**Background**

A robotics laboratory is developing machines that do outside work on a space station. It needs a ground prototype of a three-armed manipulator that climbs along the station's handrails, holding on with one arm while the others work. It will be used to develop control software and gaits.

**Goals**

- Any arm can hold the rail while the other two work.
- More than six axes between the holding hand and a working hand, so that the robot can reach round obstacles.
- Each hand reaches at least 700 mm from the body's centre.
- Payload 2 kg in each free hand. With both loads, the robot moves through any stretched, level pose and holds it without power.
- Joint speed 60°/s. The body swings at least 160° each way about the holding hand.
- Each side of a gripper presses with 450 N and keeps its hold without power. It takes a rail that lies 20 mm off centre, and also holds plates and round bars.
- Each hand measures force in six axes and shows its work to a camera.
- Nothing loose outside, except the tether, that could snag.
- One person can free a stopped arm by hand, without the controller.

**Constraints**

- Rail: 38 mm wide and 36 mm high, with edges 6 mm thick and 45° flanks to a 24 mm waist. It lies level and is gripped from above.
- Mass at most 30 kg.
- Supply 48 V DC, 50 A continuous and 75 A peak. Commands come over CANopen from an outside cabinet.
- A relief line may lift the body with 300 N, and the tether may pull with 250 N.
- Laboratory air at room temperature.
- Two robots a year, with parts for at most €90,000 each.

---

**1. The level pose sets the torques**

The worst case is a robot stretched level from one hand, with 2 kg in each of the others. I budget 9.4 kg for an arm and 6.5 kg for the body.

- Holding wrist: (2 × 11.4 kg × 0.95 m + 6.5 × 0.49 + 4.2 × 0.14) × 9.81 = 250 N·m.
- Its elbow, 302 mm further in: (2 × 11.4 × 0.65 + 6.5 × 0.18) × 9.81 = 157 N·m. With the elbow bent, the link's roll axis sees the same.
- The gripper's roll axis stands upright on a level rail, so weight doesn't turn it.

**2. Three equal arms close to a small body**

Any arm may be the anchor, so all three are alike, 120° apart on a hexagonal torso. A long body with arms at its ends would give more room, but 100 mm more between anchor and body adds 29.3 kg × 0.1 m × 9.81 = 29 N·m at the wrist. The arm faces therefore stand only 118 mm from the centre.

Each arm has an elbow, a link roll, a wrist pitch and a gripper roll. Hand to hand that makes eight axes. Three an arm would make six, which isn't redundant; five would add three drives to a robot short of mass.

Reach is 118 + 5 + 60 + 302 + 204 + 125 = 814 mm to the claw tips. The 302 mm link holds a drive and the slack cable needed to unplug the wrist.

**3. One motor, two gears**

At 60°/s and 160:1 the motor turns at 1600 rpm. Planetary gears cost less, but 5 arcminutes of backlash at the wrist would be 1.7 mm at a hand 1.19 m away. I use strain-wave component sets.

| Joint | Gear | Rated / peak | Brake at the joint | Worst load |
|---|---|---|---|---|
| Pitch | CSD-32 | 90 / 261 N·m | 1.7 × 160 = 272 | 250 |
| Roll | CPL-25 | 72 / 176 N·m | 1.1 × 160 = 176 | 157 |

The motor's 2.2 N·m peak gives 2.2 × 160 × 0.75 = 264 N·m, so the gears set the limit. The larger set everywhere would add about 180 g a roll joint. The pitch gear's circular spline is ordered 102 mm across, instead of 110, to enter its drum.

The cost aim decides that all twelve joints share one frameless motor, shaft, encoder pair and driver board. Complete actuators would save assembly, but each brings its own housing and price.

**4. Bearings that carry a stretched robot**

A pitch drum has four-point bearings, 80 × 96 × 8 mm, with centres 74 mm apart. A roll joint hasn't the length for such a spacing. Two side by side, 8 mm apart, would see 250 / 0.008 = 31 kN each, so it gets one crossed-roller bearing of the same size. Its moment rating, about 490 N·m, is to be confirmed with its maker.

The drive side of each pitch joint is bolted to a one-piece yoke. The idle cheek comes off, because spigots on both sides would otherwise keep the drum out. Twelve M3 screws on Ø74 carry 12 × 4 kN × 0.15 × 37 mm = 266 N·m by friction. That is only 6% above the wrist's load, on assumed preload and friction, so it has to be tested; if the joint slips, it needs larger screws.

The drum stands on four M5 screws on a 32 mm square. In the level pose the two far ones see 250 / (2 × 0.038) = 3.3 kN each. Beside this foot the drum's wall is 2.5 mm, since gear and motor must pass within. I estimate 220 MPa there, and 320 MPa in the 7075 plate under the wrist's foot, both to be tested.

**5. Cables inside every joint**

External loops would allow the swing but could catch the rail. The harness is four loose cores, at most 2.6 mm thick. In a roll joint they run through a tube of 13 mm bore that turns with the output; a free length behind it spreads the twist. In a pitch joint they enter by the foot and leave through the idle cheek and a channel in the yoke. The plugs pass these bores, so a harness is tested before it goes in.

**6. A hand that locks on the rail**

One Tr20 × 4 screw with a right and a left thread drives both claws. A ball screw would need less torque, but runs back without a brake. Here the lead angle is 4° against a friction angle of about 8.8° on the thread's flanks, so the hold stays.

- At 3.4 N·m each nut pushes 3.4 / (2 × 9 mm × tan 12.9°) = 825 N. The claws press well above the screw, and friction in the guide bushes leaves about 480 N, to be tested.
- Each claw's nose enters the waist and bears on a 45° flank, which draws the rail on to two tie bars.
- The noses open to 94 mm, which leaves 28 mm each side of the rail.
- The claws also close fully for plates, and have a vee for round bars.
- Sensor and gripper are joined in line; the camera looks out between the claws.

**7. Stopping and freeing**

Brakes close when power goes. Three arm buttons and a consent button on the torso's cover lift one arm's brakes without the controller. If the supply is lost, a 48 V battery goes on the inlet. The arm or torso is held up first. On the ground, a load arrester on the body's eye must also catch the robot if grip or brake slips or the wrong button is pressed; eye and cover have to be checked for its jerk. It doesn't catch a free arm, so both of these are held up before any button is pressed.

The buttons don't open a grip, which stays locked on the rail without power. For that the lead screw has a 5 mm hexagon socket in its far end, open through the end plate. Two turns clockwise with a key draw each claw back 8 mm; its nose needs 6 mm to pass the rail's edge. The arm, or for the holding hand the torso, is held up first.

**8. Making two a year**

Six drums and three long housings a robot don't pay for casting tools, and the bearing seats need cutting anyway.

- **Torso, cover, yokes, gripper plates:** milled 6061.
- **Drums and roll housings:** 6061, roughed, stress-relieved, seats finished last. This keeps thin walls from pulling the seats out of round.
- **Hubs, claws, tie bars, end plates of the links:** 7075, for threads and thin loaded sections.
- **Rings, retainers, motor cases:** turned, with related seats in one chucking.
- **Motor shafts:** turned titanium grade 2.
- **Lead screw and nuts:** anodised 7075 in phosphor bronze; the screw's socket is broached over a drilled hole.
- **Sheet covers and brackets:** laser-cut 5052.
- **Bought:** strain-wave gears, motors, brakes, bearings, encoder rings, force sensors, cameras, gear motors, connectors.

**9. Order of assembly**

1. Build each motor, brake, encoder ring and board as a cartridge.
2. Screw the roll joints' circular splines into their housings. Press hubs and bearings into drums and housings; fit seals and retainers, and a yoke on each roll hub.
3. Lay each drum's circular spline in its seat. Screw in the flexspline, then slide in the cartridge, turning it as the wave generator enters. Lay the harness.
4. Bolt the elbow drums to the torso from inside.
5. Bolt the yokes to the pitch hubs; add idle rings, peeled shims and idle cheeks, and lead the harness through.
6. Finish the wrist, plug its leads and push it into the long housing.
7. Fit the gripper, then close the torso.

For service, eight radial screws release a wrist or gripper, and a cartridge draws out from the rear.

**10. Check against the brief**

| Target | Verdict |
|---|---|
| Any arm anchors; over six axes | Met: equal arms, eight axes |
| Reach 700 mm | Met: 814 mm |
| Level pose, 2 kg in each hand | **Missed** as long as the grip isn't sized for 7.6 kN. Drives and brakes cover it on calculated load without the tether's pull, with only 4% spare at the wrist drive. To be tested, the grip on the rail above all |
| 60°/s | Met at rated torque; at peak torque only to about 35°/s, an estimate |
| Swing 160° each way | Met: 180°, limited by the controller, with no hard stops. A joint freed by hand can therefore overtwist its harness; stops beyond 160° must be added |
| 450 N a side, kept without power | To be tested: about 480 N |
| Rail 20 mm off centre | Met: 28 mm, if the arm gives way as the claws centre the hand |
| Plates and round bars | Met in shape; hold to be tested |
| Force and picture | Force: met if the sensor is confirmed for 250 N·m. Picture: met with open claws, **missed** once they close on a rail or plate, since a claw then covers the lens. The camera must move clear of claws and rail; its place has to be worked out |
| Nothing loose outside | Met: the harness runs inside the joints, the force sensor's lead under a hood |
| Freeing by hand | Joints: brakes lift with supply or battery; the push needed is to be tested. Grip: a 5 mm key in the lead screw's far end opens it; the torque to turn it is to be tested |
| 30 kg | **Missed:** 6.5 + 3 × 9.4 = 34.7 kg. Thinner walls would cost strength, so the laboratory is asked whether this will do, with whatever the stronger grip adds |
| 50 / 75 A, CANopen | Met: 3 × (12.6 + 1.1) = 41 A and 3 × (21 + 1.1) = 66 A |
| Line and tether, 550 N together | Eye rated 300 kg; cover to be tested. Joints **missed**: pulling down in the level pose, the tether adds 250 N × 0.485 m = 121 N·m at the wrist, 371 in all against the brake's 272. It must be carried from above there, or the laboratory asked to allow a lower pull |
| Laboratory air | Met: ordinary greases and sealed bearings |
| €90,000 | Not costed; shared drives and no casting tools serve it. The parts must be priced before release |

Three limits remain, the last of them an open miss.

- Stretched poses can't be held by the motors for long. Even with the relief line, the wrist asks 250 − 300 × 0.485 = 104 N·m against 90 rated, and link roll 157 − 300 × 0.183 = 102 against 72. They are passed through or held on the brakes.
- On a rail fixed to a wall, the gripper roll could see 250 N·m against its 176, so that is not allowed.
- A level pose square to the rail is carried between one edge of the rail on the tie bars and the opposite claw, 33 mm apart. That is 250 / 0.033 m = 7.6 kN, far above the claws' own clamping force. All parts of the grip that carry it, also tie bars, nuts, lead screw and its bearings, must be sized for it, which may add mass. Beyond (261 − 250) / (2 × 1.19 × 9.81) = 0.47 kg a hand, the wrist drive no longer carries the level pose. Whether the grip then holds must be tested.

The model that follows doesn't yet have the changes to grip and camera, nor the hard stops. Release waits for them, for the arrester with the check of eye and cover, for the parts' prices, and for the laboratory's answers on the mass and the tether.

design.py (build123d, millimetres) builds the pieces and their assembly, and ends with product, the parts list, where each made piece names the folder of its shop programs. Its other words: bodies: what moves as one, the first standing still; joins: how the copies of a body hold; joints: a tree, each at 0 in the pose drawn; stops: copies that meet at the end of a range; couples: gears, screws, belts and cables; cables: drawn only; order: each copy with the way it comes from, and how far; show: about six seconds of the product at work; stands: false if it is held, hung or bolted down; mounted: what a wall, door or bench holds; yearly: how many are made in a year; spec: the ratings, loads, sizes and flows of such a product; drives: what moves each axis; tools: tool points with their payload. Part 1 of 4:

FILE: design.py
"""Three-armed space manipulator that climbs along handrails: twelve strain-wave joints and three screw grippers."""
from collections import defaultdict
from dataclasses import dataclass
from math import acos, cos, degrees, hypot, radians, sin, sqrt, tan

from build123d import *


# ---------------------------------------------------------------- axes
ARM_FACE = 118  # torso centre to the face that carries an arm
FOOT_PLATE_T = 5
FOOT = 60  # pitch axis to the sole of its drum
LINK = 302  # elbow axis to wrist centre
YOKE_FACE = 65  # pitch axis to the yoke's outer face
HAND = 204  # wrist centre to the gripper's base
PITCH_LIMIT, ROLL_LIMIT = 90, 180  # the controller's, which also keeps the arms off each other and off the rail
POSE = {1: (16.5, 11, 18.5, -12.5), 2: (-14.5, -1, 44, -5), 3: (82, 6, 39, 1.5)}  # elbow, link roll, wrist pitch, gripper roll
AXES = {1: ("J4 elbow", "J3 link roll", "J2 wrist pitch", "J1 gripper roll"),
        2: ("J5 elbow", "J6 link roll", "J7 wrist pitch", "J8 gripper roll"),
        3: ("J9 elbow", "J10 link roll", "J11 wrist pitch", "J12 gripper roll")}

# ---------------------------------------------------------------- shop standards
PITCH = {3: 0.5, 4: 0.7, 5: 0.8, 6: 1, 8: 1.25, 10: 1.5}
CLEAR = {3: 3.4, 4: 4.5, 5: 5.5, 6: 6.6}
SINK = 6.72  # head of an ISO 10642 M3 screw
LEAD_IN, BREAK = 0.5, 0.3
FIT, SLIP, SPIGOT_SLIP = 0.01, 0.04, 0.1  # play, on the diameter; the least, H6/g5, is for the pilots that centre a strain-wave gear
PRESS, SNUG = 0.03, 0.01  # interference; the lesser is for bearing rings
END_FLOAT = 0.1  # behind an outer ring, so that no stack of lengths loads its bearing
# A bearing stack leaves a gap of 0.5, and 0.3 to 0.95 with its tolerances. Its laminated shim is bought thicker, and peeled to the gap as measured and the nip.
SHIM, SHIM_STOCK, NIP = 0.5, 1.2, 0.03
DOWEL_D, DOWEL_FLOAT = 3, 1  # a spigot, journal or first dowel centres; one dowel in a slot clocks
BLEND = 6.5  # inside corners of milled outlines
SHEET = 1.52

# ---------------------------------------------------------------- drive cartridge: z along the joint's axis, motor toward +z
RATIO, SPEED = 160, 60
CUP_BORE, CUP_SET, SPLINE_SEAT = 20, 0.5, 3  # flexspline and wave generator end short of the circular spline's face
WAVE_Z, WAVE_WEB_END, WAVE_BORE, WAVE_PCD, WAVE_W = 20.5, 23.5, 24, 30, 8.5
WEB_T, WEB_BORE, DRUM_WEB_BORE = 5.5, 72, 86  # the web that a circular spline is screwed to: behind it in a roll housing, before it in a drum
CASE_FRONT, RIM_END, CASE_D, FLANGE_Z, CASE_END, CASE_BOSS_D = 28, 30, 73, 47, 49, 33
ROLL_RIM_D, ROLL_RIM_END, ROLL_RIM_PCD, ROLL_PILOT_BORE = 88, 31, 81, 68
EAR_ROOT_D, EAR_D, EAR_W, EAR_T, EAR_PCD, EAR_ANGLES = 74, 87, 6, 4.5, 80, (0, 120, 240)
FRONT_BEARING, FRONT_BEARING_Z, BEARING_WALL = (25, 32, 4), 29.5, 2  # 6705
REAR_BEARING, REAR_BEARING_Z = (20, 27, 4), 45  # 6704
STATOR_D, STATOR_BORE, STATOR_Z, STATOR_END, WINDING, WINDING_D, ROTOR_BORE = 70, 48, 33.5, 43.5, 3, 65, 39
SHAFT_BORE, SHAFT_HOLLOW, SHAFT_SHOULDER, SHAFT_FLANGE_D, SHAFT_FLANGE_END, SHAFT_FLAT, SHAFT_FLAT_Z = 17, 21, 26.5, 36, 27, 9.55, 50
JOURNAL_END, SHAFT_THREAD, SHAFT_PITCH, SHAFT_THREAD_Z, SHAFT_END = 55, 19, 0.5, 59.5, 63  # M19 x 0.5
BRAKE_BORE, BRAKE_END, BRAKE_EAR_T, BRAKE_WALL, BRAKE_THREAD = 27, 63, 2, 6, 6
BRAKE_DISC_Z, BRAKE_DISC_END, BRAKE_AIR, BRAKE_HUB_D, BRAKE_HUB_END = 52, 54, 0.2, 23, 55.5
POST_PCD, POST_H, SPACER_D, SPACER_H = 54, 16, 5.6, 4
BOARD_D, BOARD_BORE, BOARD_T = 74, 18, 1.6
BOARD_Z = BRAKE_END + SPACER_H
# Each encoder ring has two tracks of 1.5 mm poles, whose field is spent 2 mm from its face: the head on the board's other side, 2.9 mm off, doesn't see it.
RING_D, RING_T, HEAD_R, HEAD_H, HEAD_GAP = 34.5, 2, 13.5, 0.9, 0.4
MOTOR_RING_FACE, OUTPUT_RING_Z = BOARD_Z - HEAD_H - HEAD_GAP, BOARD_Z + BOARD_T + HEAD_H + HEAD_GAP
MOTOR_RING_BORE, CARRIER_D, CARRIER_SHIM, CARRIER_SLOT_W, CARRIER_SLOT_DEPTH = 20, 25, 1, 3, 1.5
TUBE_D, TUBE_BORE, TUBE_COLLAR, TUBE_COLLAR_L, TUBE_END, PILOT_H = 16, 13, 18, 6, 75.5, 2.5
TUBE_SEAT, TUBE_PITCH, RING_NUT_AF, RING_NUT_T, LINER_T = 15, 0.5, 19, 3, 0.3  # M15 x 0.5
LEAD_ANGLE, LEAD_NOTCH_R, LEAD_NOTCH_W, BRAKE_LEAD_ANGLE = 33, 31, 17, -36  # the motor's leads are laid into the notch in its case
NOTCH_D = 16  # in the board's rim, for the harness


@dataclass
class Gear:
    """A strain-wave set with its torques at the joint, and the brake that goes with it."""
    rated: float
    peak: float
    end: float
    length: float
    spline_d: float
    spline_t: float
    spline_pcd: float
    spline_screws: int
    cup_d: float
    boss_d: float
    boss_t: float
    boss_thread: int
    boss_pcds: tuple
    brake_d: float

    @property
    def face(self):
        """Where the flexspline bears on the hub."""
        return self.end - self.length


# The motor gives 0.75 N m and 2.2 at peak, which is 90 and 264 N m through 160:1 at 75%; lower figures are the gears' limits.
# Pitch joints have a flat CSD-32. Its circular spline, 110 across in the catalogue, is ordered 102 across to enter the drum.
PITCH_GEAR = Gear(rated=90, peak=261, end=CASE_FRONT, length=22, spline_d=102, spline_t=9, spline_pcd=94, spline_screws=16,
                  cup_d=82, boss_d=52, boss_t=3.7, boss_thread=5, boss_pcds=(30, 42), brake_d=72)
# Roll joints have the light cup set CPL-25, which reaches forward through the bearing.
ROLL_GEAR = Gear(rated=72, peak=176, end=CASE_FRONT - WEB_T, length=34, spline_d=85, spline_t=7, spline_pcd=79, spline_screws=12,
                 cup_d=62.6, boss_d=40, boss_t=3, boss_thread=6, boss_pcds=(30,), brake_d=62)

# ---------------------------------------------------------------- joint outputs and housings
MAIN_BEARING = (80, 96, 8)  # thin section: four-point bearings in a drum, one crossed-roller bearing in a roll joint
HUB_D, BEARING_W = MAIN_BEARING[0], MAIN_BEARING[2]
JOURNAL_D, SEAT_D, IDLE_SEAT_D = HUB_D + SNUG, MAIN_BEARING[1] - 2 * SNUG, MAIN_BEARING[1] + 2 * FIT  # k5, M6 and H7
INNER_SHOULDER, OUTER_SHOULDER, HUB_BORE, HUB_PCD = 84, 92, 68, 74
SEAL_ID, SEAL_CORD, SEAL_ROOT, SEAL_GROOVE, SEAL_BORE, SEAL_SET = 81, 1.5, 81.8, 2, 84.4, 2.4
RETAINER_T, RETAINER_PCD, RETAINER_LIP, RETAINER_LIP_D = 4, 102, 0.3, 95.6
SHELL_D, SHELL_BORE = 108, 105

# pitch module: z along its axis from the mid-plane, x outward along the arm
PITCH_CARTRIDGE_Z = -39
DRUM_HALF, DRUM_RIB_D, DRUM_RIB_W, DRUM_RIBS, DRUM_SHOULDER = 41, 111, 5, (-90, -30, 30, 90), 3
DRUM_ROOM_D = 103  # round the motor: gear and cartridge pass it, and its wall carries the foot
PITCH_RETAINER_D = 110
FOOT_W, FOOT_L, FOOT_SQUARE, FOOT_HOLE = 44, 52, 32, 16
FOOT_BUSH_BORE, FOOT_BUSH_DEPTH = 13.5, 9
CHEEK_R, CHEEK_OUT, CHEEK_IN, CHEEK_BORE = 45, 54, 47, 64
YOKE_T, YOKE_RECESS, YOKE_HOLE, CHANNEL_W, CHANNEL_DEPTH, CHANNEL_R = 8, 1.5, 62, 11, 5, 2.5
YOKE_SIDE_PITCH = 52  # two tapped holes in each flank
IDLE_IN, IDLE_OUT, IDLE_BORE, IDLE_SLOT_W, IDLE_FLOOR = 44, 52.5, 74, 13, 1.5
IDLE_RIM, IDLE_SPINE_W, IDLE_POCKET_R = 3, 32, 3.5
GUARD_W, GUARD_L, GUARD_T = 24, 84, 0.5
HUB_BOSS_D, HUB_POCKET_D, HUB_FLOOR = 50, 61, 2.5
IDLE_RING_FLOOR, IDLE_RING_WAIST, IDLE_RING_LAND = 2, 99.5, 2.25

# roll module: in the cartridge's coordinates
ROLL_CARTRIDGE_Z = 24  # behind the yoke's outer face
ROLL_FRONT, ROLL_SHOULDER = -13, 3
RIB_D, RIB_W, RIB_COUNT, RIB_BLEND = 116, 7, 8, 9.6
END_RING_D, END_LOBE_D, END_LOBE_W, END_T, SPIGOT_L, SPIGOT_BORE = 112, 118, 8, 4, 9, 96
WRIST_PLATE_T = 6  # within its spigot, where the wrist drum's foot stands
WRIST_FLOOR = END_T - WRIST_PLATE_T
SENSOR_D, SENSOR_T, SENSOR_BORE, SENSOR_PCD = 92, 24, 44, 70
LONG_END = LINK - FOOT - YOKE_FACE - ROLL_CARTRIDGE_Z - END_T
SHORT_END = HAND - SENSOR_T - YOKE_FACE - ROLL_CARTRIDGE_Z - END_T
COLLAR_L = 8  # the short housing's ribs run into it
VENT_D, VENT_SET, VENT_ANGLE = 16, 26, 112.5
BRACKET_W, BRACKET_H, BRACKET_WEB, BRACKET_FOOT, BRACKET_TIP, BRACKET_BEND, GROMMET_HOLE = 25, 20, 26, 41, 13, 2, 17
COUPLER = (12, 10, 5)  # joins the two lengths of the camera's lead

# ---------------------------------------------------------------- torso: z through its thickness, x toward arm 1
SIDE_FACE, TORSO_HALF, TORSO_WALL, ARM_WALL, TORSO_CORNER = 100, 60, 2, 6, 20.5
COVER_T, COVER_SKIN, COVER_DEPTH, COVER_RIB, COVER_BOSS_D, COVER_POST_D, COVER_POCKET_R = 3, 2, 12, 4, 24, 7, 4.2
TORSO_TOP = TORSO_HALF - COVER_T
FOOT_PLATE_W, FOOT_PLATE_L = 76, 100
FOOT_PLATE_RIM, FOOT_POCKET_DEPTH = 2.5, 3.5
POWER_BOARD, POWER_POST_X, POWER_PITCH, POWER_POST_H = (110, 100), 50, 30, 16
USB_HUB_AT, USB_HUB_W, USB_HUB_POSTS, USB_PITCH = (0, 70), 36, 30, 7
INLET_AT, INLET_D, INLET_L, INLET_FLANGE, INLET_FLANGE_T, INLET_SQUARE, INLET_PAD_X, INLET_PAD_W = (-77, 0), 25, 18, 36, 3, 28, -44, 42
EYE_THREAD, EYE_COLLAR, EYE_BORE, EYE_BAR = 8, 20, 20, 8
BUTTON_Y, BUTTON_PITCH, BUTTON_BODY, BUTTON_THREAD, BUTTON_THREAD_PITCH, BUTTON_NECK = 66, 24, (11, 13, 14), 10, 0.75, 8

# ---------------------------------------------------------------- gripper: z from the base toward the rail, y along the lead screw
BOX_W, BOX_L, BASE_T, END_PLATE_T, END_PLATE_TOP, SIDE_T, SIDE_TOP = 124, 180, 6, 8, 82, 6, 62
BOX_X, BOX_Y = BOX_W / 2, BOX_L / 2
BOX_IN = BOX_Y - END_PLATE_T
POCKET_R, BASE_HOLE, SERVICE_HOLE, SERVICE_AT, CROWN_R = 5, 36, 16, (15, -63), 18
TIE_W, TIE_TOP, TIE_LEG_T, TIE_LEG_Z, TIE_POST_W, TIE_CORNER = 10, 89, 3, 58, 16, 3
SCREW_Z, MOTOR_Z, ROD_X, ROD_Z, ROD_D, ROD_L, ROD_SEAT = 67, 31, 42, 73, 10, 173.5, 5
BRIDGE_T, BRIDGE_W, BRIDGE_Z, BRIDGE_HOLE_PITCH, TONGUE_X = 8, 97, 52, 24, 60
THREAD_D, LEAD, THREAD_ROOT, NUT_MINOR, NUT_ROOT, THREAD_PLAY = 20, 4, 15.5, 16, 20.5, 0.1  # Tr20x4, ISO 2904
THREAD_START, THREAD_END, SCREW_NECK, SCREW_SHOULDER = 7, 76, 15, 13
THREAD_CHAMFER = 2.5  # past the root, so that no thread ends in a feather edge
SCREW_BEARING, SCREW_BEARING_Y = (10, 22, 6), 82.5  # 6900
HEX_AF, HEX_DEPTH, HEX_SINK = 5, 6, 6  # socket in the lead screw's far end, for a key that opens the grip without power
MODULE, TEETH, BACKLASH, GEAR_W, GEAR_HUB_D, GEAR_HUB_L, GEAR_BORE, GEAR_Y = 1, 36, 0.08, 5, 18, 7, 8, 105.5
KEY_W, KEY_L, KEY_DEPTH, KEYWAY_DEPTH = 2, 10, 1.2, 1  # DIN 6885
MOTOR_D, MOTOR_L, MOTOR_PILOT, MOTOR_PCD, MOTOR_PLATE = 36, 68, 16, 26, (56, 32, 3)
SLIDER_Y, SLIDER_T, SLIDER_W, SLIDER_Z, SLIDER_BOSS_R = 24, 20, 100, 64, 16
BUSH_D, BUSH_L, GUIDE_X, GUIDE_Y = 12, 15, 33, 17.5  # two bushes end to end on each rod
NUT_D, NUT_FLANGE_T, NUT_FLANGE_D, NUT_FLAT, NUT_SCREW_X = 25, 4, 45, 13.5, 17.5
CLAW_W, CLAW_NOSE, CLAW_TIP, CLAW_STEP, WINDOW_W, WINDOW_PITCH, WINDOW_Z = 100, 13, 125, 3, 7, 17, (92, 117)
CLAW_POCKET_X, CLAW_POCKET_Y, CLAW_POCKET_DEPTH = ((-47, -31), (-20, 20), (31, 47)), (27, 40), 7.5
GRIP_RATED, GRIP_PEAK, GRIP_SPEED = 3.4, 5, 600  # at the screw; 480 N a claw with a friction of 0.15 in nuts and bushes
VEE_ANGLE, VEE_ROOT, NOSE_PLAY = 120, 21.5, 0.1
CLAW_OPEN = BOX_IN - SLIDER_Y - SLIDER_T - NUT_FLANGE_T
HOOD_X, HOOD_W, HOOD_L, HOOD_H, HOOD_WALL, HOOD_ROOM, HOOD_SCREW_PITCH, HOOD_SLOPE = 47, 17, 64, 12, 1.5, 36, 48, 8
GRIP_BOARD_AT, CAMERA_AT, CAMERA_W, CAMERA_POST_H, CAMERA_EARS = (-12, 44), (30, -17), 20, 12, 29
SENSOR_LEAD_AT, SENSOR_SLOT_W, SENSOR_SLOT_L, SLOT_BUSH_WALL = (51, 10), 7, 14, 1  # the sensor's plug passes the bush

# ---------------------------------------------------------------- handrail, which the claws and tie bars mate with
RAIL_L, RAIL_X, RAIL_W, RAIL_H, RAIL_WAIST, RAIL_EDGE = 794, -14, 38, 36, 24, 6
RAIL_FEET, RAIL_THREAD = 740, 10  # its two feet belong to the station or the rig


# ================================================================ patterns and holes
def polar(r, angle):
    return r * cos(radians(angle)), r * sin(radians(angle))


def ring(pcd, count, start=0.0):
    return [polar(pcd / 2, start + 360 * i / count) for i in range(count)]


def mirrored(x, y):
    return [(x, y), (-x, y), (-x, -y), (x, -y)]


def facing(way, at):
    """The plane at that coordinate whose normal is the way named."""
    axis = "xyz".index(way[1])
    normal = [(1 if way[0] == "+" else -1) * (i == axis) for i in range(3)]
    return Plane([at * (i == axis) for i in range(3)], x_dir=(0, 1, 0) if axis == 0 else (1, 0, 0), z_dir=normal)


@dataclass
class Holes:
    """Like holes, each at a place whose z points out of the metal."""
    places: list
    d: float
    depth: float
    kind: str = "drill"  # or tap, ream
    blind: bool = False
    sink: float = 0
    counterbore: tuple = ()

    @property
    def drill_d(self):
        return {"drill": self.d, "tap": self.d - PITCH.get(self.d, 0), "ream": round(self.d - 0.2, 1)}[self.kind]

    @property
    def drill_depth(self):
        return self.depth + {"drill": 0, "tap": 3 * PITCH.get(self.d, 0), "ream": 1}[self.kind] * self.blind


def on(way, at, points):
    """Places on a face; points are its other two coordinates, in the order x, y, z."""
    axis = "xyz".index(way[1])
    return [Location(facing(way, at).shift_origin((*p[:axis], at, *p[axis:]))) for p in points]


def round_about(r, z, angles):
    return [Rot(0, 0, a) * Location(facing("+x", r)) * Pos(0, z, 0) for a in angles]


def drill(*groups):
    for h in groups:
        half = [(0, 0), (h.d / 2, 0), (h.d / 2, -h.depth)]
        if h.sink:
            half[1:2] = [(h.sink / 2, 0), (h.d / 2, (h.d - h.sink) / 2)]
        if h.counterbore:
            half[1:2] = [(h.counterbore[0] / 2, 0), (h.counterbore[0] / 2, -h.counterbore[1]), (h.d / 2, -h.counterbore[1])]
        if h.blind and h.kind != "drill":
            half += [(h.drill_d / 2, -h.depth), (h.drill_d / 2, -h.drill_depth)]
        half.append((0, -h.drill_depth - 0.3 * h.drill_d * h.blind))
        half = [(0, 0.5), (half[1][0], 0.5), *half[1:]]
        tool = Solid.revolve(Face(Wire.make_polygon([(r, 0, z) for r, z in half])), 360, Axis.Z)
        with Locations(*h.places):
            add(tool, mode=Mode.SUBTRACT)


def corners(profile):
    """(radius, z) of a turned profile of (diameter, z); a third number chamfers that corner."""
    points, out = [Vector(p[0] / 2, p[1]) for p in profile], []
    for i, p in enumerate(profile):
        here = points[i]
        out += [here + (points[j % len(points)] - here).normalized() * p[2] for j in (i - 1, i + 1)] if len(p) > 2 else [here]
    return [(p.X, p.Y) for p in out]


def half_section(profile):
    with BuildSketch(Plane.XZ) as sketch:
        add(Face(Wire.make_polygon(corners(profile))))
    return sketch.sketch


def ribbed(root_d, tip_d, width, angles, blend):
    """A circle with ribs whose flanks are arcs of the blend radius."""
    root, tip = root_d / 2, tip_d / 2
    top = degrees(width / 2 / tip)
    foot = top + degrees(acos((tip ** 2 + (root + blend) ** 2 - blend ** 2) / (2 * tip * (root + blend))))
    at = lambda r, a: (r * cos(radians(a)), r * sin(radians(a)))
    with BuildSketch() as sketch:
        with BuildLine():
            for a, b in zip(angles, [*angles[1:], angles[0] + 360]):
                RadiusArc(at(root, a - foot), at(tip, a - top), blend)
                ThreePointArc(at(tip, a - top), at(tip, a), at(tip, a + top))
                RadiusArc(at(tip, a + top), at(root, a + foot), blend)
                ThreePointArc(at(root, a + foot), at(root, (a + b) / 2), at(root, b - foot))
        make_face()
    return sketch.sketch


def rectangle(plane, u0, u1, v0, v1, r=0.0):
    with BuildSketch(plane) as sketch:
        with Locations(((u0 + u1) / 2, (v0 + v1) / 2)):
            RectangleRounded(abs(u1 - u0), abs(v1 - v0), r) if r else Rectangle(abs(u1 - u0), abs(v1 - v0))
    return sketch.sketch


def dowel_slot(at, d=DOWEL_D):
    """It lies along the x of that place, which points away from the spigot."""
    with BuildSketch(Plane(at)) as slot:
        SlotOverall(d + DOWEL_FLOAT, d + SLIP)
    return slot.sketch


def turned(profile, *holes):
    with BuildPart() as piece:
        revolve(half_section(profile), Axis.Z)
        drill(*holes)
    return piece.part


def sleeve(bore, outside, z0, z1):
    return turned([(bore, z0), (outside, z0), (outside, z1), (bore, z1)])


# ================================================================ sockets of the boards
@dataclass
class Connector:
    """A keyed socket; its plug's nose lies in it, and the grip stands out."""
    length: float
    width: float
    height: float
    nose: float
    grip: float
    lies: bool = False

    def on_board(self, at, angle):
        """Its length is square to that angle; one that lies opens toward it."""
        spot = Pos(*at, BOARD_T) * Rot(0, 0, angle)
        return spot * Pos(0, 0, self.width / 2) * Location(facing("+x", -self.height / 2)) if self.lies else spot * Rot(0, 0, 90)


CONNECTORS = {"Harness": Connector(10.2, 5.2, 9, 5.5, 5, True),  # XT30
              "Signal": Connector(9.25, 3.2, 4.2, 2.5, 1.5),  # PicoBlade
              "USB": Connector(7, 2.9, 4.25, 2.5, 2),  # JST SH, which mates with no socket that carries 48 V
              "Release": Connector(14.9, 5.75, 7, 5, 3),  # JST XH
              "Motor": Connector(16, 2, 7.7, 4, 2, True), "Brake": Connector(8, 2, 7.7, 4, 2, True),  # Pico-Lock
              "Hall": Connector(10.75, 4.2, 4.2, 2.5, 3),  # JST GH
              "Supply": Connector(21, 10, 16, 11, 12),  # XT90
              "Control": Connector(15.9, 4.5, 6, 4.5, 2)}  # JST PH
HARNESS_POLES, SUPPLY_POLES, SUPPLY_PIN = 5, 11, 4.7  # pitches from plus to minus; the XT90's hole
DRIVER_SOCKETS = {"power in": ("Harness", (4.5, 25.5), 180), "power out": ("Harness", (4.5, -25.5), 180),
                  "signals in": ("Signal", polar(25, 150), 150), "signals out": ("Signal", polar(25, 210), 210),
                  "motor": ("Motor", polar(30, LEAD_ANGLE), LEAD_ANGLE), "brake": ("Brake", polar(31, BRAKE_LEAD_ANGLE), BRAKE_LEAD_ANGLE), "hall": ("Hall", (18.7, -11.5), -30)}
ARM_ROWS = {1: 0, 2: -POWER_PITCH, 3: POWER_PITCH}
POWER_SOCKETS = {"supply": ("Supply", (-39, 0), 0), "control": ("Control", (-50, -POWER_PITCH), 0), "release": ("Release", (0, -44), 90),
                 **{f"power {k}": ("Harness", (50, y), 0) for k, y in ARM_ROWS.items()}, **{f"signals {k}": ("Signal", (39, y + POWER_PITCH / 2), 90) for k, y in ARM_ROWS.items()}}
USB_SOCKETS = {f"usb {k}": ("USB", (0, (k - 1.5) * USB_PITCH), 90) for k in range(4)}  # the first leads to the inlet
CAMERA_SOCKET = on("+y", CAMERA_W / 2 - CONNECTORS["USB"].height, [(0, CAMERA_W / 2)])[0]
COUPLER_SOCKETS = [on(side, s * (COUPLER[0] / 2 - CONNECTORS["USB"].height), [(0, COUPLER[2] / 2)])[0] for side, s in (("+x", 1), ("-x", -1))]  # from the torso, to the camera
COUPLER_AT = on("-y", -BRACKET_WEB - SHEET, [(0, WRIST_FLOOR - BRACKET_H / 2)])[0]  # on the web of the harness bracket


def pin_holes(layout):
    """The large plated holes, for the pins of a board's power sockets."""
    pins = {"Harness": (-8.6, HARNESS_POLES, 1.9), "Supply": (0, SUPPLY_POLES, SUPPLY_PIN)}
    return [Holes([Pos(*at, BOARD_T) * Rot(0, 0, angle) * Pos(back, side * pitch / 2) for side in (1, -1)], d, BOARD_T)
            for kind, at, angle in layout.values() if kind in pins for back, pitch, d in [pins[kind]]]


# ================================================================ drive cartridge
ROLL_RIM_SCREWS = ring(ROLL_RIM_PCD, 3, 60)
EAR_SCREWS = [polar(EAR_PCD / 2, a) for a in EAR_ANGLES]
WAVE_SCREWS = ring(WAVE_PCD, 4, 45)
POSTS = ring(POST_PCD, 3)
FRONT_BEARING_END = FRONT_BEARING_Z + FRONT_BEARING[2]
REAR_BEARING_END = REAR_BEARING_Z + REAR_BEARING[2]
REAR_SEAT_END = REAR_BEARING_END + END_FLOAT
FRONT_JOURNAL, REAR_JOURNAL = FRONT_BEARING[0] + SNUG / 2, REAR_BEARING[0] + SNUG / 2  # k5

FRONT_BOSS_D, REAR_BOSS_D = FRONT_BEARING[1] + 2 * BEARING_WALL, REAR_BEARING[1] + 2 * BEARING_WALL
WINDING_ROOM, EAR_Z = WINDING_D + 2, FLANGE_Z - EAR_T
MOTOR_FLANGE = [(REAR_BEARING[1] - SNUG, REAR_BEARING_Z, BREAK), (STATOR_D - FIT, REAR_BEARING_Z, BREAK), (STATOR_D - FIT, FLANGE_Z), (EAR_D + 1, FLANGE_Z), (EAR_D + 1, CASE_END),
                (CASE_BOSS_D - SLIP, CASE_END), (CASE_BOSS_D - SLIP, CASE_END + 1, BREAK), (REAR_BEARING[1] - 2, CASE_END + 1), (REAR_BEARING[1] - 2, REAR_SEAT_END),
                (REAR_BEARING[1] - SNUG, REAR_SEAT_END)]
MOTOR_FLANGE_HOLES = Holes(on("+z", CASE_END, EAR_SCREWS), CLEAR[3], CASE_END - FLANGE_Z)
EAR_HOLES = Holes(on("+z", FLANGE_Z, EAR_SCREWS), 3, EAR_T, "tap")

HOLLOW_END = REAR_BEARING_Z - 4
MOTOR_SHAFT = [(SHAFT_HOLLOW, WAVE_Z, BREAK), (WAVE_BORE - FIT, WAVE_Z, BREAK), (WAVE_BORE - FIT, WAVE_WEB_END), (SHAFT_FLANGE_D, WAVE_WEB_END, BREAK),
               (SHAFT_FLANGE_D, SHAFT_FLANGE_END, BREAK), (SHAFT_SHOULDER, SHAFT_FLANGE_END), (SHAFT_SHOULDER, FRONT_BEARING_Z), (FRONT_JOURNAL, FRONT_BEARING_Z),
               (FRONT_JOURNAL, REAR_BEARING_Z - 1, LEAD_IN), (REAR_BEARING[0] + 2, REAR_BEARING_Z - 1), (REAR_BEARING[0] + 2, REAR_BEARING_Z), (REAR_JOURNAL, REAR_BEARING_Z),
               (REAR_JOURNAL, JOURNAL_END, BREAK), (SHAFT_THREAD, JOURNAL_END), (SHAFT_THREAD, SHAFT_END, BREAK), (SHAFT_BORE, SHAFT_END, BREAK),
               (SHAFT_BORE, HOLLOW_END, 1), (SHAFT_HOLLOW, HOLLOW_END)]
MOTOR_SHAFT_HOLES = [Holes(on("-z", WAVE_WEB_END, WAVE_SCREWS), 3, SHAFT_FLANGE_END - WAVE_WEB_END, "tap")]

CARRIER_Z, MOTOR_RING_Z, CARRIER_PILOT, CARRIER_CORE = BRAKE_HUB_END + CARRIER_SHIM, MOTOR_RING_FACE - RING_T, SHAFT_THREAD + 2 * FIT, SHAFT_THREAD - SHAFT_PITCH
CARRIER_OUTSIDE = [(CARRIER_PILOT, SHAFT_THREAD_Z), (CARRIER_PILOT, CARRIER_Z, BREAK), (CARRIER_D, CARRIER_Z, BREAK), (CARRIER_D, MOTOR_RING_Z), (MOTOR_RING_BORE, MOTOR_RING_Z),
                   (MOTOR_RING_BORE, MOTOR_RING_FACE, BREAK), (CARRIER_CORE, MOTOR_RING_FACE)]
RING_CARRIER = [*CARRIER_OUTSIDE, (CARRIER_CORE, MOTOR_RING_Z), (SHAFT_THREAD, MOTOR_RING_Z), (SHAFT_THREAD, SHAFT_THREAD_Z)]

TUBE_SHOULDER = OUTPUT_RING_Z - SHIM


def spline_screws(gear):
    return ring(gear.spline_pcd, gear.spline_screws, 180 / gear.spline_screws)


def cup_screws(gear):
    """Eight on each circle; those of a second circle stand between those of the first."""
    return [p for i, pcd in enumerate(gear.boss_pcds) for p in ring(pcd, 8, 22.5 * i)]


def ring_pocket(inside, outside, mouth, floor):
    with BuildSketch(Plane.XY.offset(mouth)) as pocket:
        Circle(outside / 2)
        Circle(inside / 2, mode=Mode.SUBTRACT)
    extrude(pocket.sketch, floor - mouth, mode=Mode.SUBTRACT)


def ears(z):
    return Plane.XY.offset(z) * ribbed(EAR_ROOT_D, EAR_D, EAR_W, EAR_ANGLES, BLEND)


def lead_notch():
    return rectangle(Plane.XY.offset(STATOR_END).rotated((0, 0, LEAD_ANGLE)), LEAD_NOTCH_R, LEAD_NOTCH_R + 9, -LEAD_NOTCH_W / 2, LEAD_NOTCH_W / 2, CHANNEL_R)


def make_motor_flange():
    """Closes the case and carries the rear bearing; the brake's screws clamp it."""
    with BuildPart() as flange:
        revolve(half_section(MOTOR_FLANGE), Axis.Z)
        extrude(ears(STATOR_END), BRAKE_END - STATOR_END, mode=Mode.INTERSECT)
        ring_pocket(REAR_BOSS_D, WINDING_ROOM, REAR_BEARING_Z, FLANGE_Z)
        extrude(lead_notch(), CASE_END - STATOR_END, mode=Mode.SUBTRACT)
        drill(MOTOR_FLANGE_HOLES)
    return flange.part


def rim_end(gear):
    return RIM_END if gear is PITCH_GEAR else ROLL_RIM_END


def case_profile(gear, outside=CASE_D):
    """In a drum its rim shares the circular spline's seat and screws; in a roll housing a pilot centres it in the web."""
    pilot = CASE_FRONT - PILOT_H
    rim = ([(gear.spline_d - FIT, CASE_FRONT, BREAK), (gear.spline_d - FIT, RIM_END)] if gear is PITCH_GEAR else
           [(ROLL_PILOT_BORE, CASE_FRONT), (ROLL_PILOT_BORE, pilot), (WEB_BORE - FIT, pilot, LEAD_IN), (WEB_BORE - FIT, CASE_FRONT), (ROLL_RIM_D, CASE_FRONT), (ROLL_RIM_D, ROLL_RIM_END)])
    return [(FRONT_BEARING[1] - 2, CASE_FRONT, BREAK), *rim, (outside, rim_end(gear)), (outside, FLANGE_Z), (STATOR_D, FLANGE_Z, LEAD_IN), (STATOR_D, STATOR_Z),
            (FRONT_BEARING[1] - SNUG, STATOR_Z, BREAK), (FRONT_BEARING[1] - SNUG, FRONT_BEARING_Z), (FRONT_BEARING[1] - 2, FRONT_BEARING_Z)]


def rim_holes(gear):
    return Holes(on("+z", rim_end(gear), spline_screws(gear) if gear is PITCH_GEAR else ROLL_RIM_SCREWS), CLEAR[3], rim_end(gear) - CASE_FRONT)


def motor_case(gear):
    with BuildPart() as case:
        revolve(half_section(case_profile(gear)), Axis.Z)
        with BuildSketch(Plane.XY.offset(EAR_Z)):
            add(ears(0))
            Circle((CASE_D - 1) / 2, mode=Mode.SUBTRACT)
        extrude(amount=EAR_T)
        ring_pocket(FRONT_BOSS_D, WINDING_ROOM, STATOR_Z, RIM_END)
        extrude(lead_notch(), CASE_END - STATOR_END, mode=Mode.SUBTRACT)
        drill(rim_holes(gear), EAR_HOLES)
    return case.part


def make_motor_case():
    return motor_case(PITCH_GEAR)


def make_roll_motor_case():
    return motor_case(ROLL_GEAR)


def make_motor_shaft():
    with BuildPart() as shaft:
        revolve(half_section(MOTOR_SHAFT), Axis.Z)
        extrude(rectangle(Plane.XY.offset(SHAFT_FLAT_Z), SHAFT_FLAT, 12, -8, 8), SHAFT_END - SHAFT_FLAT_Z, mode=Mode.SUBTRACT)  # drives the brake disc
        drill(*MOTOR_SHAFT_HOLES)
    return shaft.part


def carrier_slots():
    return rectangle(Plane.XY.offset(MOTOR_RING_FACE), -CARRIER_D / 2, CARRIER_D / 2, -CARRIER_SLOT_W / 2, CARRIER_SLOT_W / 2)


def make_ring_carrier():
    """The motor's magnet ring is bonded against its shoulder. It screws on the shaft with a face key, and draws shim, brake hub and rear bearing against the shaft's shoulder.
    The ring's face is gauged from the brake's back, and the shim chosen to bring the head's gap within 0.05; unscrewed, it lets the brake come off."""
    with BuildPart() as carrier:
        revolve(half_section(RING_CARRIER), Axis.Z)
        extrude(carrier_slots(), -CARRIER_SLOT_DEPTH, mode=Mode.SUBTRACT)
    return carrier.part


def tube_profile(gear):
    """It turns with the output, centres the flexspline, carries the output's magnet ring, and in a roll joint shields the harness from the motor shaft."""
    start, pilot = gear.face - TUBE_COLLAR_L, gear.face + PILOT_H
    return [(TUBE_BORE, start), (TUBE_COLLAR + 2 * PRESS, start, LEAD_IN), (TUBE_COLLAR + 2 * PRESS, gear.face), (CUP_BORE - FIT, gear.face), (CUP_BORE - FIT, pilot, BREAK), (TUBE_D, pilot),
            (TUBE_D, TUBE_SHOULDER), (TUBE_SEAT, TUBE_SHOULDER), (TUBE_SEAT, TUBE_END, BREAK), (TUBE_BORE, TUBE_END)]


def make_encoder_tube():
    return turned(tube_profile(PITCH_GEAR))


def make_roll_encoder_tube():
    return turned(tube_profile(ROLL_GEAR))


def make_driver_board():
    with BuildPart() as board:
        with BuildSketch():
            Circle(BOARD_D / 2)
            Circle(BOARD_BORE / 2, mode=Mode.SUBTRACT)
            with Locations((-BOARD_D / 2, 0)):
                Circle(NOTCH_D / 2, mode=Mode.SUBTRACT)
        extrude(amount=BOARD_T)
        drill(Holes(on("+z", BOARD_T, POSTS), 3.2, BOARD_T), *pin_holes(DRIVER_SOCKETS))
    return board.part


def make_circular_spline(gear):
    front, bore = gear.end - gear.spline_t, gear.cup_d + 0.6
    return turned([(bore, front), (gear.spline_d - FIT, front, LEAD_IN), (gear.spline_d - FIT, gear.end, LEAD_IN), (bore, gear.end)],
                  Holes(on("-z", front, spline_screws(gear)), CLEAR[3], gear.spline_t))


def make_flexspline(gear):
    z, end, cup, boss = gear.face, gear.end - CUP_SET, gear.cup_d, gear.boss_d
    return turned([(CUP_BORE, z, LEAD_IN), (boss, z), (boss, z + 1), (cup, z + 1), (cup, end), (cup - 1, end), (cup - 1, z + 1.6), (boss, z + 1.6), (boss, z + gear.boss_t),
                   (CUP_BORE, z + gear.boss_t)], Holes(on("+z", z + gear.boss_t, cup_screws(gear)), CLEAR[gear.boss_thread], gear.boss_t))


def make_wave_generator(gear):
    end, outside, recess = gear.end - CUP_SET, gear.cup_d - 1.4, gear.boss_d
    return turned([(WAVE_BORE, WAVE_Z), (recess, WAVE_Z), (recess, end - WAVE_W), (outside, end - WAVE_W, LEAD_IN), (outside, end), (recess, end), (recess, WAVE_WEB_END),
                   (WAVE_BORE, WAVE_WEB_END, LEAD_IN)], Holes(on("-z", WAVE_Z, WAVE_SCREWS), CLEAR[3], WAVE_WEB_END - WAVE_Z))


def make_stator():
    front, back, iron, coils = STATOR_Z - WINDING, STATOR_END + WINDING, STATOR_D - SLIP, STATOR_BORE + 2
    return turned([(STATOR_BORE, STATOR_Z), (coils, STATOR_Z), (coils, front, 1), (WINDING_D, front, 1), (WINDING_D, STATOR_Z), (iron, STATOR_Z, LEAD_IN), (iron, STATOR_END),
                   (WINDING_D, STATOR_END), (WINDING_D, back, 1), (coils, back, 1), (coils, STATOR_END), (STATOR_BORE, STATOR_END)])


def make_rotor():
    """A ring of magnets on a dished hub."""
    bore, outside, front, back = FRONT_BEARING[0] + SLIP, STATOR_BORE - 1, STATOR_Z - 0.5, STATOR_END + 0.5
    return turned([(bore, FRONT_BEARING_END), (SHAFT_SHOULDER, FRONT_BEARING_END), (SHAFT_SHOULDER, FRONT_BEARING_END + 1), (bore + 3, FRONT_BEARING_END + 1), (bore + 3, back - 2),
                   (ROTOR_BORE, back - 2), (ROTOR_BORE, front), (outside, front), (outside, back), (bore, back)])


def make_brake(gear):
    """Screwed on by its ears; three threads in its back carry the driver board."""
    room, floor, roof = gear.brake_d - 2 * BRAKE_WALL, BRAKE_DISC_Z - BRAKE_AIR, BRAKE_DISC_END + BRAKE_AIR
    with BuildPart() as brake:
        revolve(half_section([(CASE_BOSS_D, CASE_END), (gear.brake_d, CASE_END), (gear.brake_d, BRAKE_END, LEAD_IN), (CASE_BOSS_D, BRAKE_END), (CASE_BOSS_D, roof), (room, roof),
                              (room, floor), (BRAKE_BORE, floor), (BRAKE_BORE, CASE_END + 1.2), (CASE_BOSS_D, CASE_END + 1.2)]), Axis.Z)
        with BuildSketch(Plane.XY.offset(CASE_END)):
            with PolarLocations((EAR_D + room) / 4, len(EAR_ANGLES)):
                SlotOverall((EAR_D - room) / 2, 8)
        extrude(amount=BRAKE_EAR_T)
        drill(Holes(on("+z", CASE_END + BRAKE_EAR_T, EAR_SCREWS), CLEAR[3], BRAKE_EAR_T), Holes(on("+z", BRAKE_END, POSTS), 3, BRAKE_THREAD))
    return brake.part


def make_brake_disc(gear):
    """The hub is clamped on the shaft; the disc floats on its splines"""
    outside = gear.brake_d - 2 * BRAKE_WALL - 1
    with BuildPart() as disc:
        revolve(half_section([(0, REAR_BEARING_END), (BRAKE_HUB_D, REAR_BEARING_END, LEAD_IN), (BRAKE_HUB_D, BRAKE_DISC_Z), (outside, BRAKE_DISC_Z), (outside, BRAKE_DISC_END),
                              (BRAKE_HUB_D, BRAKE_DISC_END), (BRAKE_HUB_D, BRAKE_HUB_END), (0, BRAKE_HUB_END)]), Axis.Z)
        with BuildSketch(Plane.XY.offset(SHAFT_FLAT_Z)):
            Circle((REAR_BEARING[0] + SLIP) / 2)
            with Locations((SHAFT_FLAT + SLIP, 0)):
                Rectangle(5, 20, align=(Align.MIN, Align.CENTER), mode=Mode.SUBTRACT)
        extrude(amount=BRAKE_HUB_END - SHAFT_FLAT_Z, mode=Mode.SUBTRACT)
        drill(Holes(on("-z", REAR_BEARING_END, [(0, 0)]), REAR_BEARING[0] + SLIP, SHAFT_FLAT_Z + LEAD_IN - REAR_BEARING_END))
    return disc.part


def make_motor_encoder_ring():
    return sleeve(MOTOR_RING_BORE + SLIP, RING_D, MOTOR_RING_Z, MOTOR_RING_FACE)


def make_output_encoder_ring():
    """Clamped by a nut, so that the cartridge can be drawn off the tube; the shim under it sets the gap to its read head."""
    return sleeve(TUBE_SEAT + SLIP, RING_D, OUTPUT_RING_Z, OUTPUT_RING_Z + RING_T)


# ================================================================ pitch module
HUB_SCREWS = ring(HUB_PCD, 12, 15)  # at 4 kN each their friction carries 265 N m
HUB_DOWELS = [(-HUB_PCD / 2, 0)]
PITCH_RETAINER_SCREWS = ring(RETAINER_PCD, 6, 30)
FOOT_SCREWS = mirrored(FOOT_SQUARE / 2, FOOT_SQUARE / 2)
FOOT_DOWELS = [(FOOT_SQUARE / 2, 0), (-FOOT_SQUARE / 2, 0)]
DRUM_SEAT = DRUM_HALF - BEARING_W
YOKE_IN = YOKE_FACE - YOKE_T
IDLE_SCREWS = [(YOKE_FACE - YOKE_T / 2, y) for y in (-39, -29.5, -20, 20, 29.5, 39)]
IDLE_DOWELS = [(YOKE_FACE - YOKE_T / 2, 13.5)]
COVER_SCREWS = [(-(IDLE_BORE / 2 + CHEEK_R) / 2, 0), (48, 12), (48, -12)]


IDLE_SEAT = DRUM_SEAT - SHIM
IDLE_RING_Z = IDLE_SEAT - IDLE_RING_FLOOR
DRUM_WEB_END, GEAR_SEAT_END = PITCH_CARTRIDGE_Z + PITCH_GEAR.end - PITCH_GEAR.spline_t, PITCH_CARTRIDGE_Z + RIM_END + LEAD_IN
DRUM_BORE = [(0, -DRUM_HALF), (SEAT_D + 2 * LEAD_IN, -DRUM_HALF), (SEAT_D, LEAD_IN - DRUM_HALF), (SEAT_D, -DRUM_SEAT), (OUTER_SHOULDER, -DRUM_SEAT),
             (OUTER_SHOULDER, DRUM_SHOULDER - DRUM_SEAT), (SHELL_BORE, DRUM_SHOULDER - DRUM_SEAT), (SHELL_BORE, DRUM_WEB_END - WEB_T), (DRUM_WEB_BORE, DRUM_WEB_END - WEB_T),
             (DRUM_WEB_BORE, DRUM_WEB_END), (PITCH_GEAR.spline_d, DRUM_WEB_END), (PITCH_GEAR.spline_d, GEAR_SEAT_END - LEAD_IN),
             (DRUM_ROOM_D, GEAR_SEAT_END), (DRUM_ROOM_D, IDLE_RING_Z), (SHELL_BORE, IDLE_RING_Z),
             (SHELL_BORE, DRUM_HALF - BREAK), (SHELL_BORE + 2 * BREAK, DRUM_HALF), (0, DRUM_HALF)]
DRUM_WEB_HOLES = Holes(on("+z", DRUM_WEB_END, spline_screws(PITCH_GEAR)), 3, WEB_T, "tap")
DRUM_RETAINER_HOLES = Holes(on("-z", -DRUM_HALF, PITCH_RETAINER_SCREWS), 3, 7.5, "tap", True)
DRUM_FOOT_HOLES = [Holes(on("-x", -FOOT, FOOT_SCREWS), 5, 13, "tap"), Holes(on("-x", -FOOT, FOOT_DOWELS), 4, 6, "ream", True), Holes(on("-x", -FOOT, [(0, 0)]), FOOT_HOLE, 10)]
IDLE_RING_D, IDLE_WAIST_Z = SHELL_BORE - 2 * FIT, (IDLE_RING_Z + IDLE_RING_LAND, DRUM_HALF - IDLE_RING_LAND)
IDLE_RING = [(OUTER_SHOULDER, IDLE_RING_Z), (IDLE_RING_D, IDLE_RING_Z, BREAK), (IDLE_RING_D, IDLE_WAIST_Z[0]), (IDLE_RING_WAIST, IDLE_WAIST_Z[0]), (IDLE_RING_WAIST, IDLE_WAIST_Z[1]),
             (IDLE_RING_D, IDLE_WAIST_Z[1]), (IDLE_RING_D, DRUM_HALF, BREAK), (IDLE_SEAT_D, DRUM_HALF, LEAD_IN), (IDLE_SEAT_D, IDLE_SEAT), (OUTER_SHOULDER, IDLE_SEAT)]

def make_pitch_drum():
    with BuildPart() as drum:
        extrude(ribbed(SHELL_D, DRUM_RIB_D, DRUM_RIB_W, DRUM_RIBS, BLEND), DRUM_HALF, both=True)
        with BuildSketch() as foot:
            Circle(SHELL_D / 2)
            Rectangle(FOOT, FOOT_W, align=(Align.MAX, Align.CENTER))
            fillet(foot.vertices().filter_by_position(Axis.X, 1 - FOOT, -1), BLEND)
        extrude(amount=FOOT_L / 2, both=True)
        revolve(half_section(DRUM_BORE), Axis.Z, mode=Mode.SUBTRACT)
        drill(DRUM_WEB_HOLES, DRUM_RETAINER_HOLES, *DRUM_FOOT_HOLES)
    return drum.part


def make_idle_ring():
    """The idle bearing's seat. It slides into the drum after gear and cartridge, and the bearings' preload keeps it on its stop"""
    return turned(IDLE_RING)


def seal_groove(bearing_face):
    middle = bearing_face - SEAL_SET
    return [(INNER_SHOULDER, middle - SEAL_GROOVE / 2), (SEAL_ROOT, middle - SEAL_GROOVE / 2), (SEAL_ROOT, middle + SEAL_GROOVE / 2), (INNER_SHOULDER, middle + SEAL_GROOVE / 2)]


HUB_FACE, HUB_SHOULDER, HUB_BEARING = (-z - PITCH_CARTRIDGE_Z for z in (CHEEK_OUT, CHEEK_IN, DRUM_HALF))
PITCH_HUB = [(0, HUB_FACE), (CHEEK_BORE - SLIP, HUB_FACE, LEAD_IN), (CHEEK_BORE - SLIP, HUB_SHOULDER), (INNER_SHOULDER, HUB_SHOULDER, BREAK), *seal_groove(HUB_BEARING),
             (INNER_SHOULDER, HUB_BEARING, BREAK), (JOURNAL_D, HUB_BEARING), (JOURNAL_D, PITCH_GEAR.face, LEAD_IN), (TUBE_COLLAR, PITCH_GEAR.face, BREAK),
             (TUBE_COLLAR, HUB_FACE + HUB_FLOOR), (0, HUB_FACE + HUB_FLOOR)]
PITCH_HUB_POCKETS = [(HUB_BOSS_D, HUB_BORE, PITCH_GEAR.face, HUB_SHOULDER + HUB_FLOOR), (HUB_BOSS_D, HUB_POCKET_D, HUB_SHOULDER + HUB_FLOOR, HUB_FACE + HUB_FLOOR)]
# The flexspline's sixteen M5 carry 330 N m by friction; the inner circle runs through the hub.
PITCH_CUP_HOLES = [Holes(on("+z", PITCH_GEAR.face, cup_screws(PITCH_GEAR)[:8]), PITCH_GEAR.boss_thread, PITCH_GEAR.face - HUB_FACE, "tap"),
                   Holes(on("+z", PITCH_GEAR.face, cup_screws(PITCH_GEAR)[8:]), PITCH_GEAR.boss_thread, 10, "tap", True)]
PITCH_HUB_HOLES = [Holes(on("-z", HUB_SHOULDER, HUB_SCREWS), 3, 7.5, "tap", True), Holes(on("-z", HUB_SHOULDER, HUB_DOWELS), DOWEL_D, 6, "ream", True)]


def make_pitch_hub():
    with BuildPart() as hub:
        revolve(half_section(PITCH_HUB), Axis.Z)
        for pocket in PITCH_HUB_POCKETS:
            ring_pocket(*pocket)
        drill(*PITCH_CUP_HOLES, *PITCH_HUB_HOLES)
    return hub.part


def retainer_profile(outside):
    """Its lip, at z = 0, clamps the bearing's outer ring; the flange stays clear of the housing, whatever the ring's width."""
    return [(SEAL_BORE, -RETAINER_T, LEAD_IN), (outside, -RETAINER_T), (outside, -RETAINER_LIP), (RETAINER_LIP_D, -RETAINER_LIP), (RETAINER_LIP_D, 0),
            (OUTER_SHOULDER, 0), (OUTER_SHOULDER, -0.5), (SEAL_BORE, -0.5, LEAD_IN)]


PITCH_RETAINER_HOLES = [Holes(on("-z", -RETAINER_T, PITCH_RETAINER_SCREWS), CLEAR[3], RETAINER_T, sink=SINK)]


def make_pitch_retainer():
    return turned(retainer_profile(PITCH_RETAINER_D), *PITCH_RETAINER_HOLES)


def cheek_outline(z):
    with BuildSketch(Plane.XY.offset(z)) as outline:
        Circle(CHEEK_R)
        Rectangle(YOKE_FACE, 2 * CHEEK_R, align=(Align.MIN, Align.CENTER))
    return outline.sketch


CHEEK_COUNTERBORE = (6, 3.2)
YOKE_CHEEK_HOLES = Holes(on("-z", -CHEEK_OUT, HUB_SCREWS), CLEAR[3], CHEEK_OUT - CHEEK_IN, counterbore=CHEEK_COUNTERBORE)
YOKE_CHEEK_SLOT, CHEEK_SLOT_DEPTH = on("+z", -CHEEK_IN, HUB_DOWELS)[0], 4.5
YOKE_CHEEK_BORE = Holes(on("+z", -CHEEK_IN, [(0, 0)]), CHEEK_BORE, CHEEK_OUT - CHEEK_IN, sink=CHEEK_BORE + 2 * BREAK)
YOKE_BASE_RECESS = Holes(on("+x", YOKE_FACE, [(0, 0)]), HUB_D, YOKE_RECESS, sink=HUB_D + 2 * BREAK)
YOKE_BASE_HOLES = Holes(on("-x", YOKE_IN, HUB_SCREWS), CLEAR[3], YOKE_T - YOKE_RECESS, sink=SINK)
YOKE_BASE_SLOT = on("+x", YOKE_FACE, HUB_DOWELS)[0]
YOKE_EDGE_HOLES = [Holes(on("+z", IDLE_IN, IDLE_SCREWS), 4, 9, "tap", True), Holes(on("+z", IDLE_IN, IDLE_DOWELS), DOWEL_D, 5, "ream", True)]
YOKE_SIDE_HOLES = [Holes(on(side, s * CHEEK_R, [(YOKE_FACE - YOKE_T / 2, z * YOKE_SIDE_PITCH / 2) for z in (1, -1)]), 3, 6, "tap", True) for side, s in (("+y", 1), ("-y", -1))]


def yoke_channel():  # for the harness
    return rectangle(Plane.XY, YOKE_IN - CHANNEL_DEPTH, YOKE_IN + CHANNEL_DEPTH, -CHANNEL_W / 2, CHANNEL_W / 2, CHANNEL_R)


def make_yoke():
    with BuildPart() as yoke:
        extrude(cheek_outline(-CHEEK_OUT), CHEEK_OUT - CHEEK_IN)
        extrude(rectangle(Plane.XY.offset(-CHEEK_IN), YOKE_IN, YOKE_FACE, -CHEEK_R, CHEEK_R), CHEEK_IN + IDLE_IN)
        extrude(yoke_channel(), IDLE_IN, mode=Mode.SUBTRACT)
        extrude(dowel_slot(YOKE_CHEEK_SLOT), -CHEEK_SLOT_DEPTH, mode=Mode.SUBTRACT)
        extrude(dowel_slot(YOKE_BASE_SLOT), -YOKE_T, mode=Mode.SUBTRACT)
        drill(YOKE_CHEEK_BORE, YOKE_BASE_RECESS, Holes(YOKE_BASE_RECESS.places, YOKE_HOLE, YOKE_T))
        drill(YOKE_CHEEK_HOLES, YOKE_BASE_HOLES, *YOKE_EDGE_HOLES, *YOKE_SIDE_HOLES)
    return yoke.part


def make_harness_guard():
    """Closes the yoke's channel toward the drum, whose ribs pass it. It is self-adhesive, and is peeled off and renewed with the harness"""
    with BuildPart() as guard:
        with BuildSketch():
            RectangleRounded(GUARD_W, GUARD_L, 2)
        extrude(amount=GUARD_T)
    return guard.part


IDLE_T = IDLE_OUT - IDLE_IN
IDLE_JOURNAL = [(0, DRUM_SEAT), (JOURNAL_D, DRUM_SEAT, LEAD_IN), (JOURNAL_D, DRUM_HALF), (INNER_SHOULDER, DRUM_HALF), (INNER_SHOULDER, IDLE_IN), (0, IDLE_IN)]
IDLE_SLOT_X = (YOKE_IN - GUARD_T, YOKE_FACE - 1.5)
IDLE_DOWEL_SLOT = on("+z", IDLE_OUT, IDLE_DOWELS)[0]
IDLE_CHEEK_HOLES = [Holes(on("+z", IDLE_OUT, IDLE_SCREWS), CLEAR[4], IDLE_T), Holes(on("+z", IDLE_OUT, COVER_SCREWS), 3, 5.3, "tap", True)]


def cheek_channel(start):
    return rectangle(Plane.XY.offset(IDLE_OUT), start, IDLE_SLOT_X[1], -IDLE_SLOT_W / 2, IDLE_SLOT_W / 2, CHANNEL_R)


def cheek_pockets():
    """One on each side of the channel, under the cover"""
    with BuildSketch(Plane.XY.offset(IDLE_OUT)) as pockets:
        with Locations((IDLE_BORE / 4, 0)):
            Rectangle(YOKE_IN - IDLE_RIM - IDLE_BORE / 4, 2 * (CHEEK_R - IDLE_RIM), align=(Align.MIN, Align.CENTER))
        Circle(INNER_SHOULDER / 2, mode=Mode.SUBTRACT)
        Rectangle(2 * YOKE_FACE, IDLE_SPINE_W, mode=Mode.SUBTRACT)
        offset(amount=-IDLE_POCKET_R, kind=Kind.INTERSECTION)
        offset(amount=IDLE_POCKET_R)
    return pockets.sketch


def make_idle_cheek():
    """Carries the second bearing, which centres it; the harness leaves through its bore and channel, whose floor keeps it off the drum"""
    with BuildPart() as cheek:
        extrude(cheek_outline(IDLE_IN), IDLE_T)
        revolve(half_section(IDLE_JOURNAL), Axis.Z)
        drill(Holes(on("+z", IDLE_OUT, [(0, 0)]), IDLE_BORE, IDLE_OUT - DRUM_SEAT))
        extrude(cheek_channel(0), IDLE_FLOOR - IDLE_T, mode=Mode.SUBTRACT)
        extrude(cheek_channel(IDLE_SLOT_X[0]), -IDLE_T, mode=Mode.SUBTRACT)
        extrude(cheek_pockets(), IDLE_T - IDLE_FLOOR, dir=(0, 0, -1), mode=Mode.SUBTRACT)
        extrude(dowel_slot(IDLE_DOWEL_SLOT), -IDLE_T, mode=Mode.SUBTRACT)
        drill(*IDLE_CHEEK_HOLES)
    return cheek.part


def make_cheek_cover():
    with BuildPart() as cover:
        extrude(cheek_outline(0), SHEET)
        for side in (1, -1):
            extrude(rectangle(Plane.XY, YOKE_IN - 1, YOKE_FACE + 5, side * 15.5, side * (CHEEK_R + 5), 2), SHEET, mode=Mode.SUBTRACT)
        drill(Holes(on("+z", SHEET, COVER_SCREWS), CLEAR[3], SHEET))
    return cover.part


# ================================================================ roll module
RIB_ANGLES = [360 * i / RIB_COUNT for i in range(RIB_COUNT)]
ROLL_RETAINER_SCREWS = ring(RETAINER_PCD, RIB_COUNT)
ROLL_SEAT_END, SPLINE_SEAT_Z = ROLL_FRONT + BEARING_W, ROLL_GEAR.end - SPLINE_SEAT
ROLL_HUB_FACE = -ROLL_CARTRIDGE_Z - YOKE_RECESS
RADIAL_SCREW_R = RIB_D / 2 - 0.2
ROLL_RETAINER_HOLES = Holes(on("-z", ROLL_FRONT, ROLL_RETAINER_SCREWS), 3, 7.5, "tap", True)
ROLL_WEB_HOLES = Holes(on("-z", ROLL_GEAR.end, spline_screws(ROLL_GEAR) + ROLL_RIM_SCREWS), 3, WEB_T, "tap")


def housing_bore(end):
    """The seats of circular spline and cartridge are bored with the bearing's."""
    return [(0, ROLL_FRONT), (SEAT_D + 2 * LEAD_IN, ROLL_FRONT), (SEAT_D, ROLL_FRONT + LEAD_IN), (SEAT_D, ROLL_SEAT_END), (OUTER_SHOULDER, ROLL_SEAT_END),
            (OUTER_SHOULDER, ROLL_SEAT_END + ROLL_SHOULDER), (SHELL_BORE, ROLL_SEAT_END + ROLL_SHOULDER), (SHELL_BORE, SPLINE_SEAT_Z), (ROLL_GEAR.spline_d, SPLINE_SEAT_Z, LEAD_IN),
            (ROLL_GEAR.spline_d, ROLL_GEAR.end), (WEB_BORE, ROLL_GEAR.end), (WEB_BORE, CASE_FRONT, LEAD_IN), (SHELL_BORE, CASE_FRONT),
            (SHELL_BORE, end - LEAD_IN), (SHELL_BORE + 2 * LEAD_IN, end), (0, end)]


def housing_side_holes(end):
    return [Holes(round_about(RADIAL_SCREW_R, end - SPIGOT_L / 2, RIB_ANGLES), CLEAR[3], 7, sink=SINK),  # radial, for a straight driver
            Holes(round_about(SHELL_D / 2, end - VENT_SET, [VENT_ANGLE]), VENT_D, 4)]
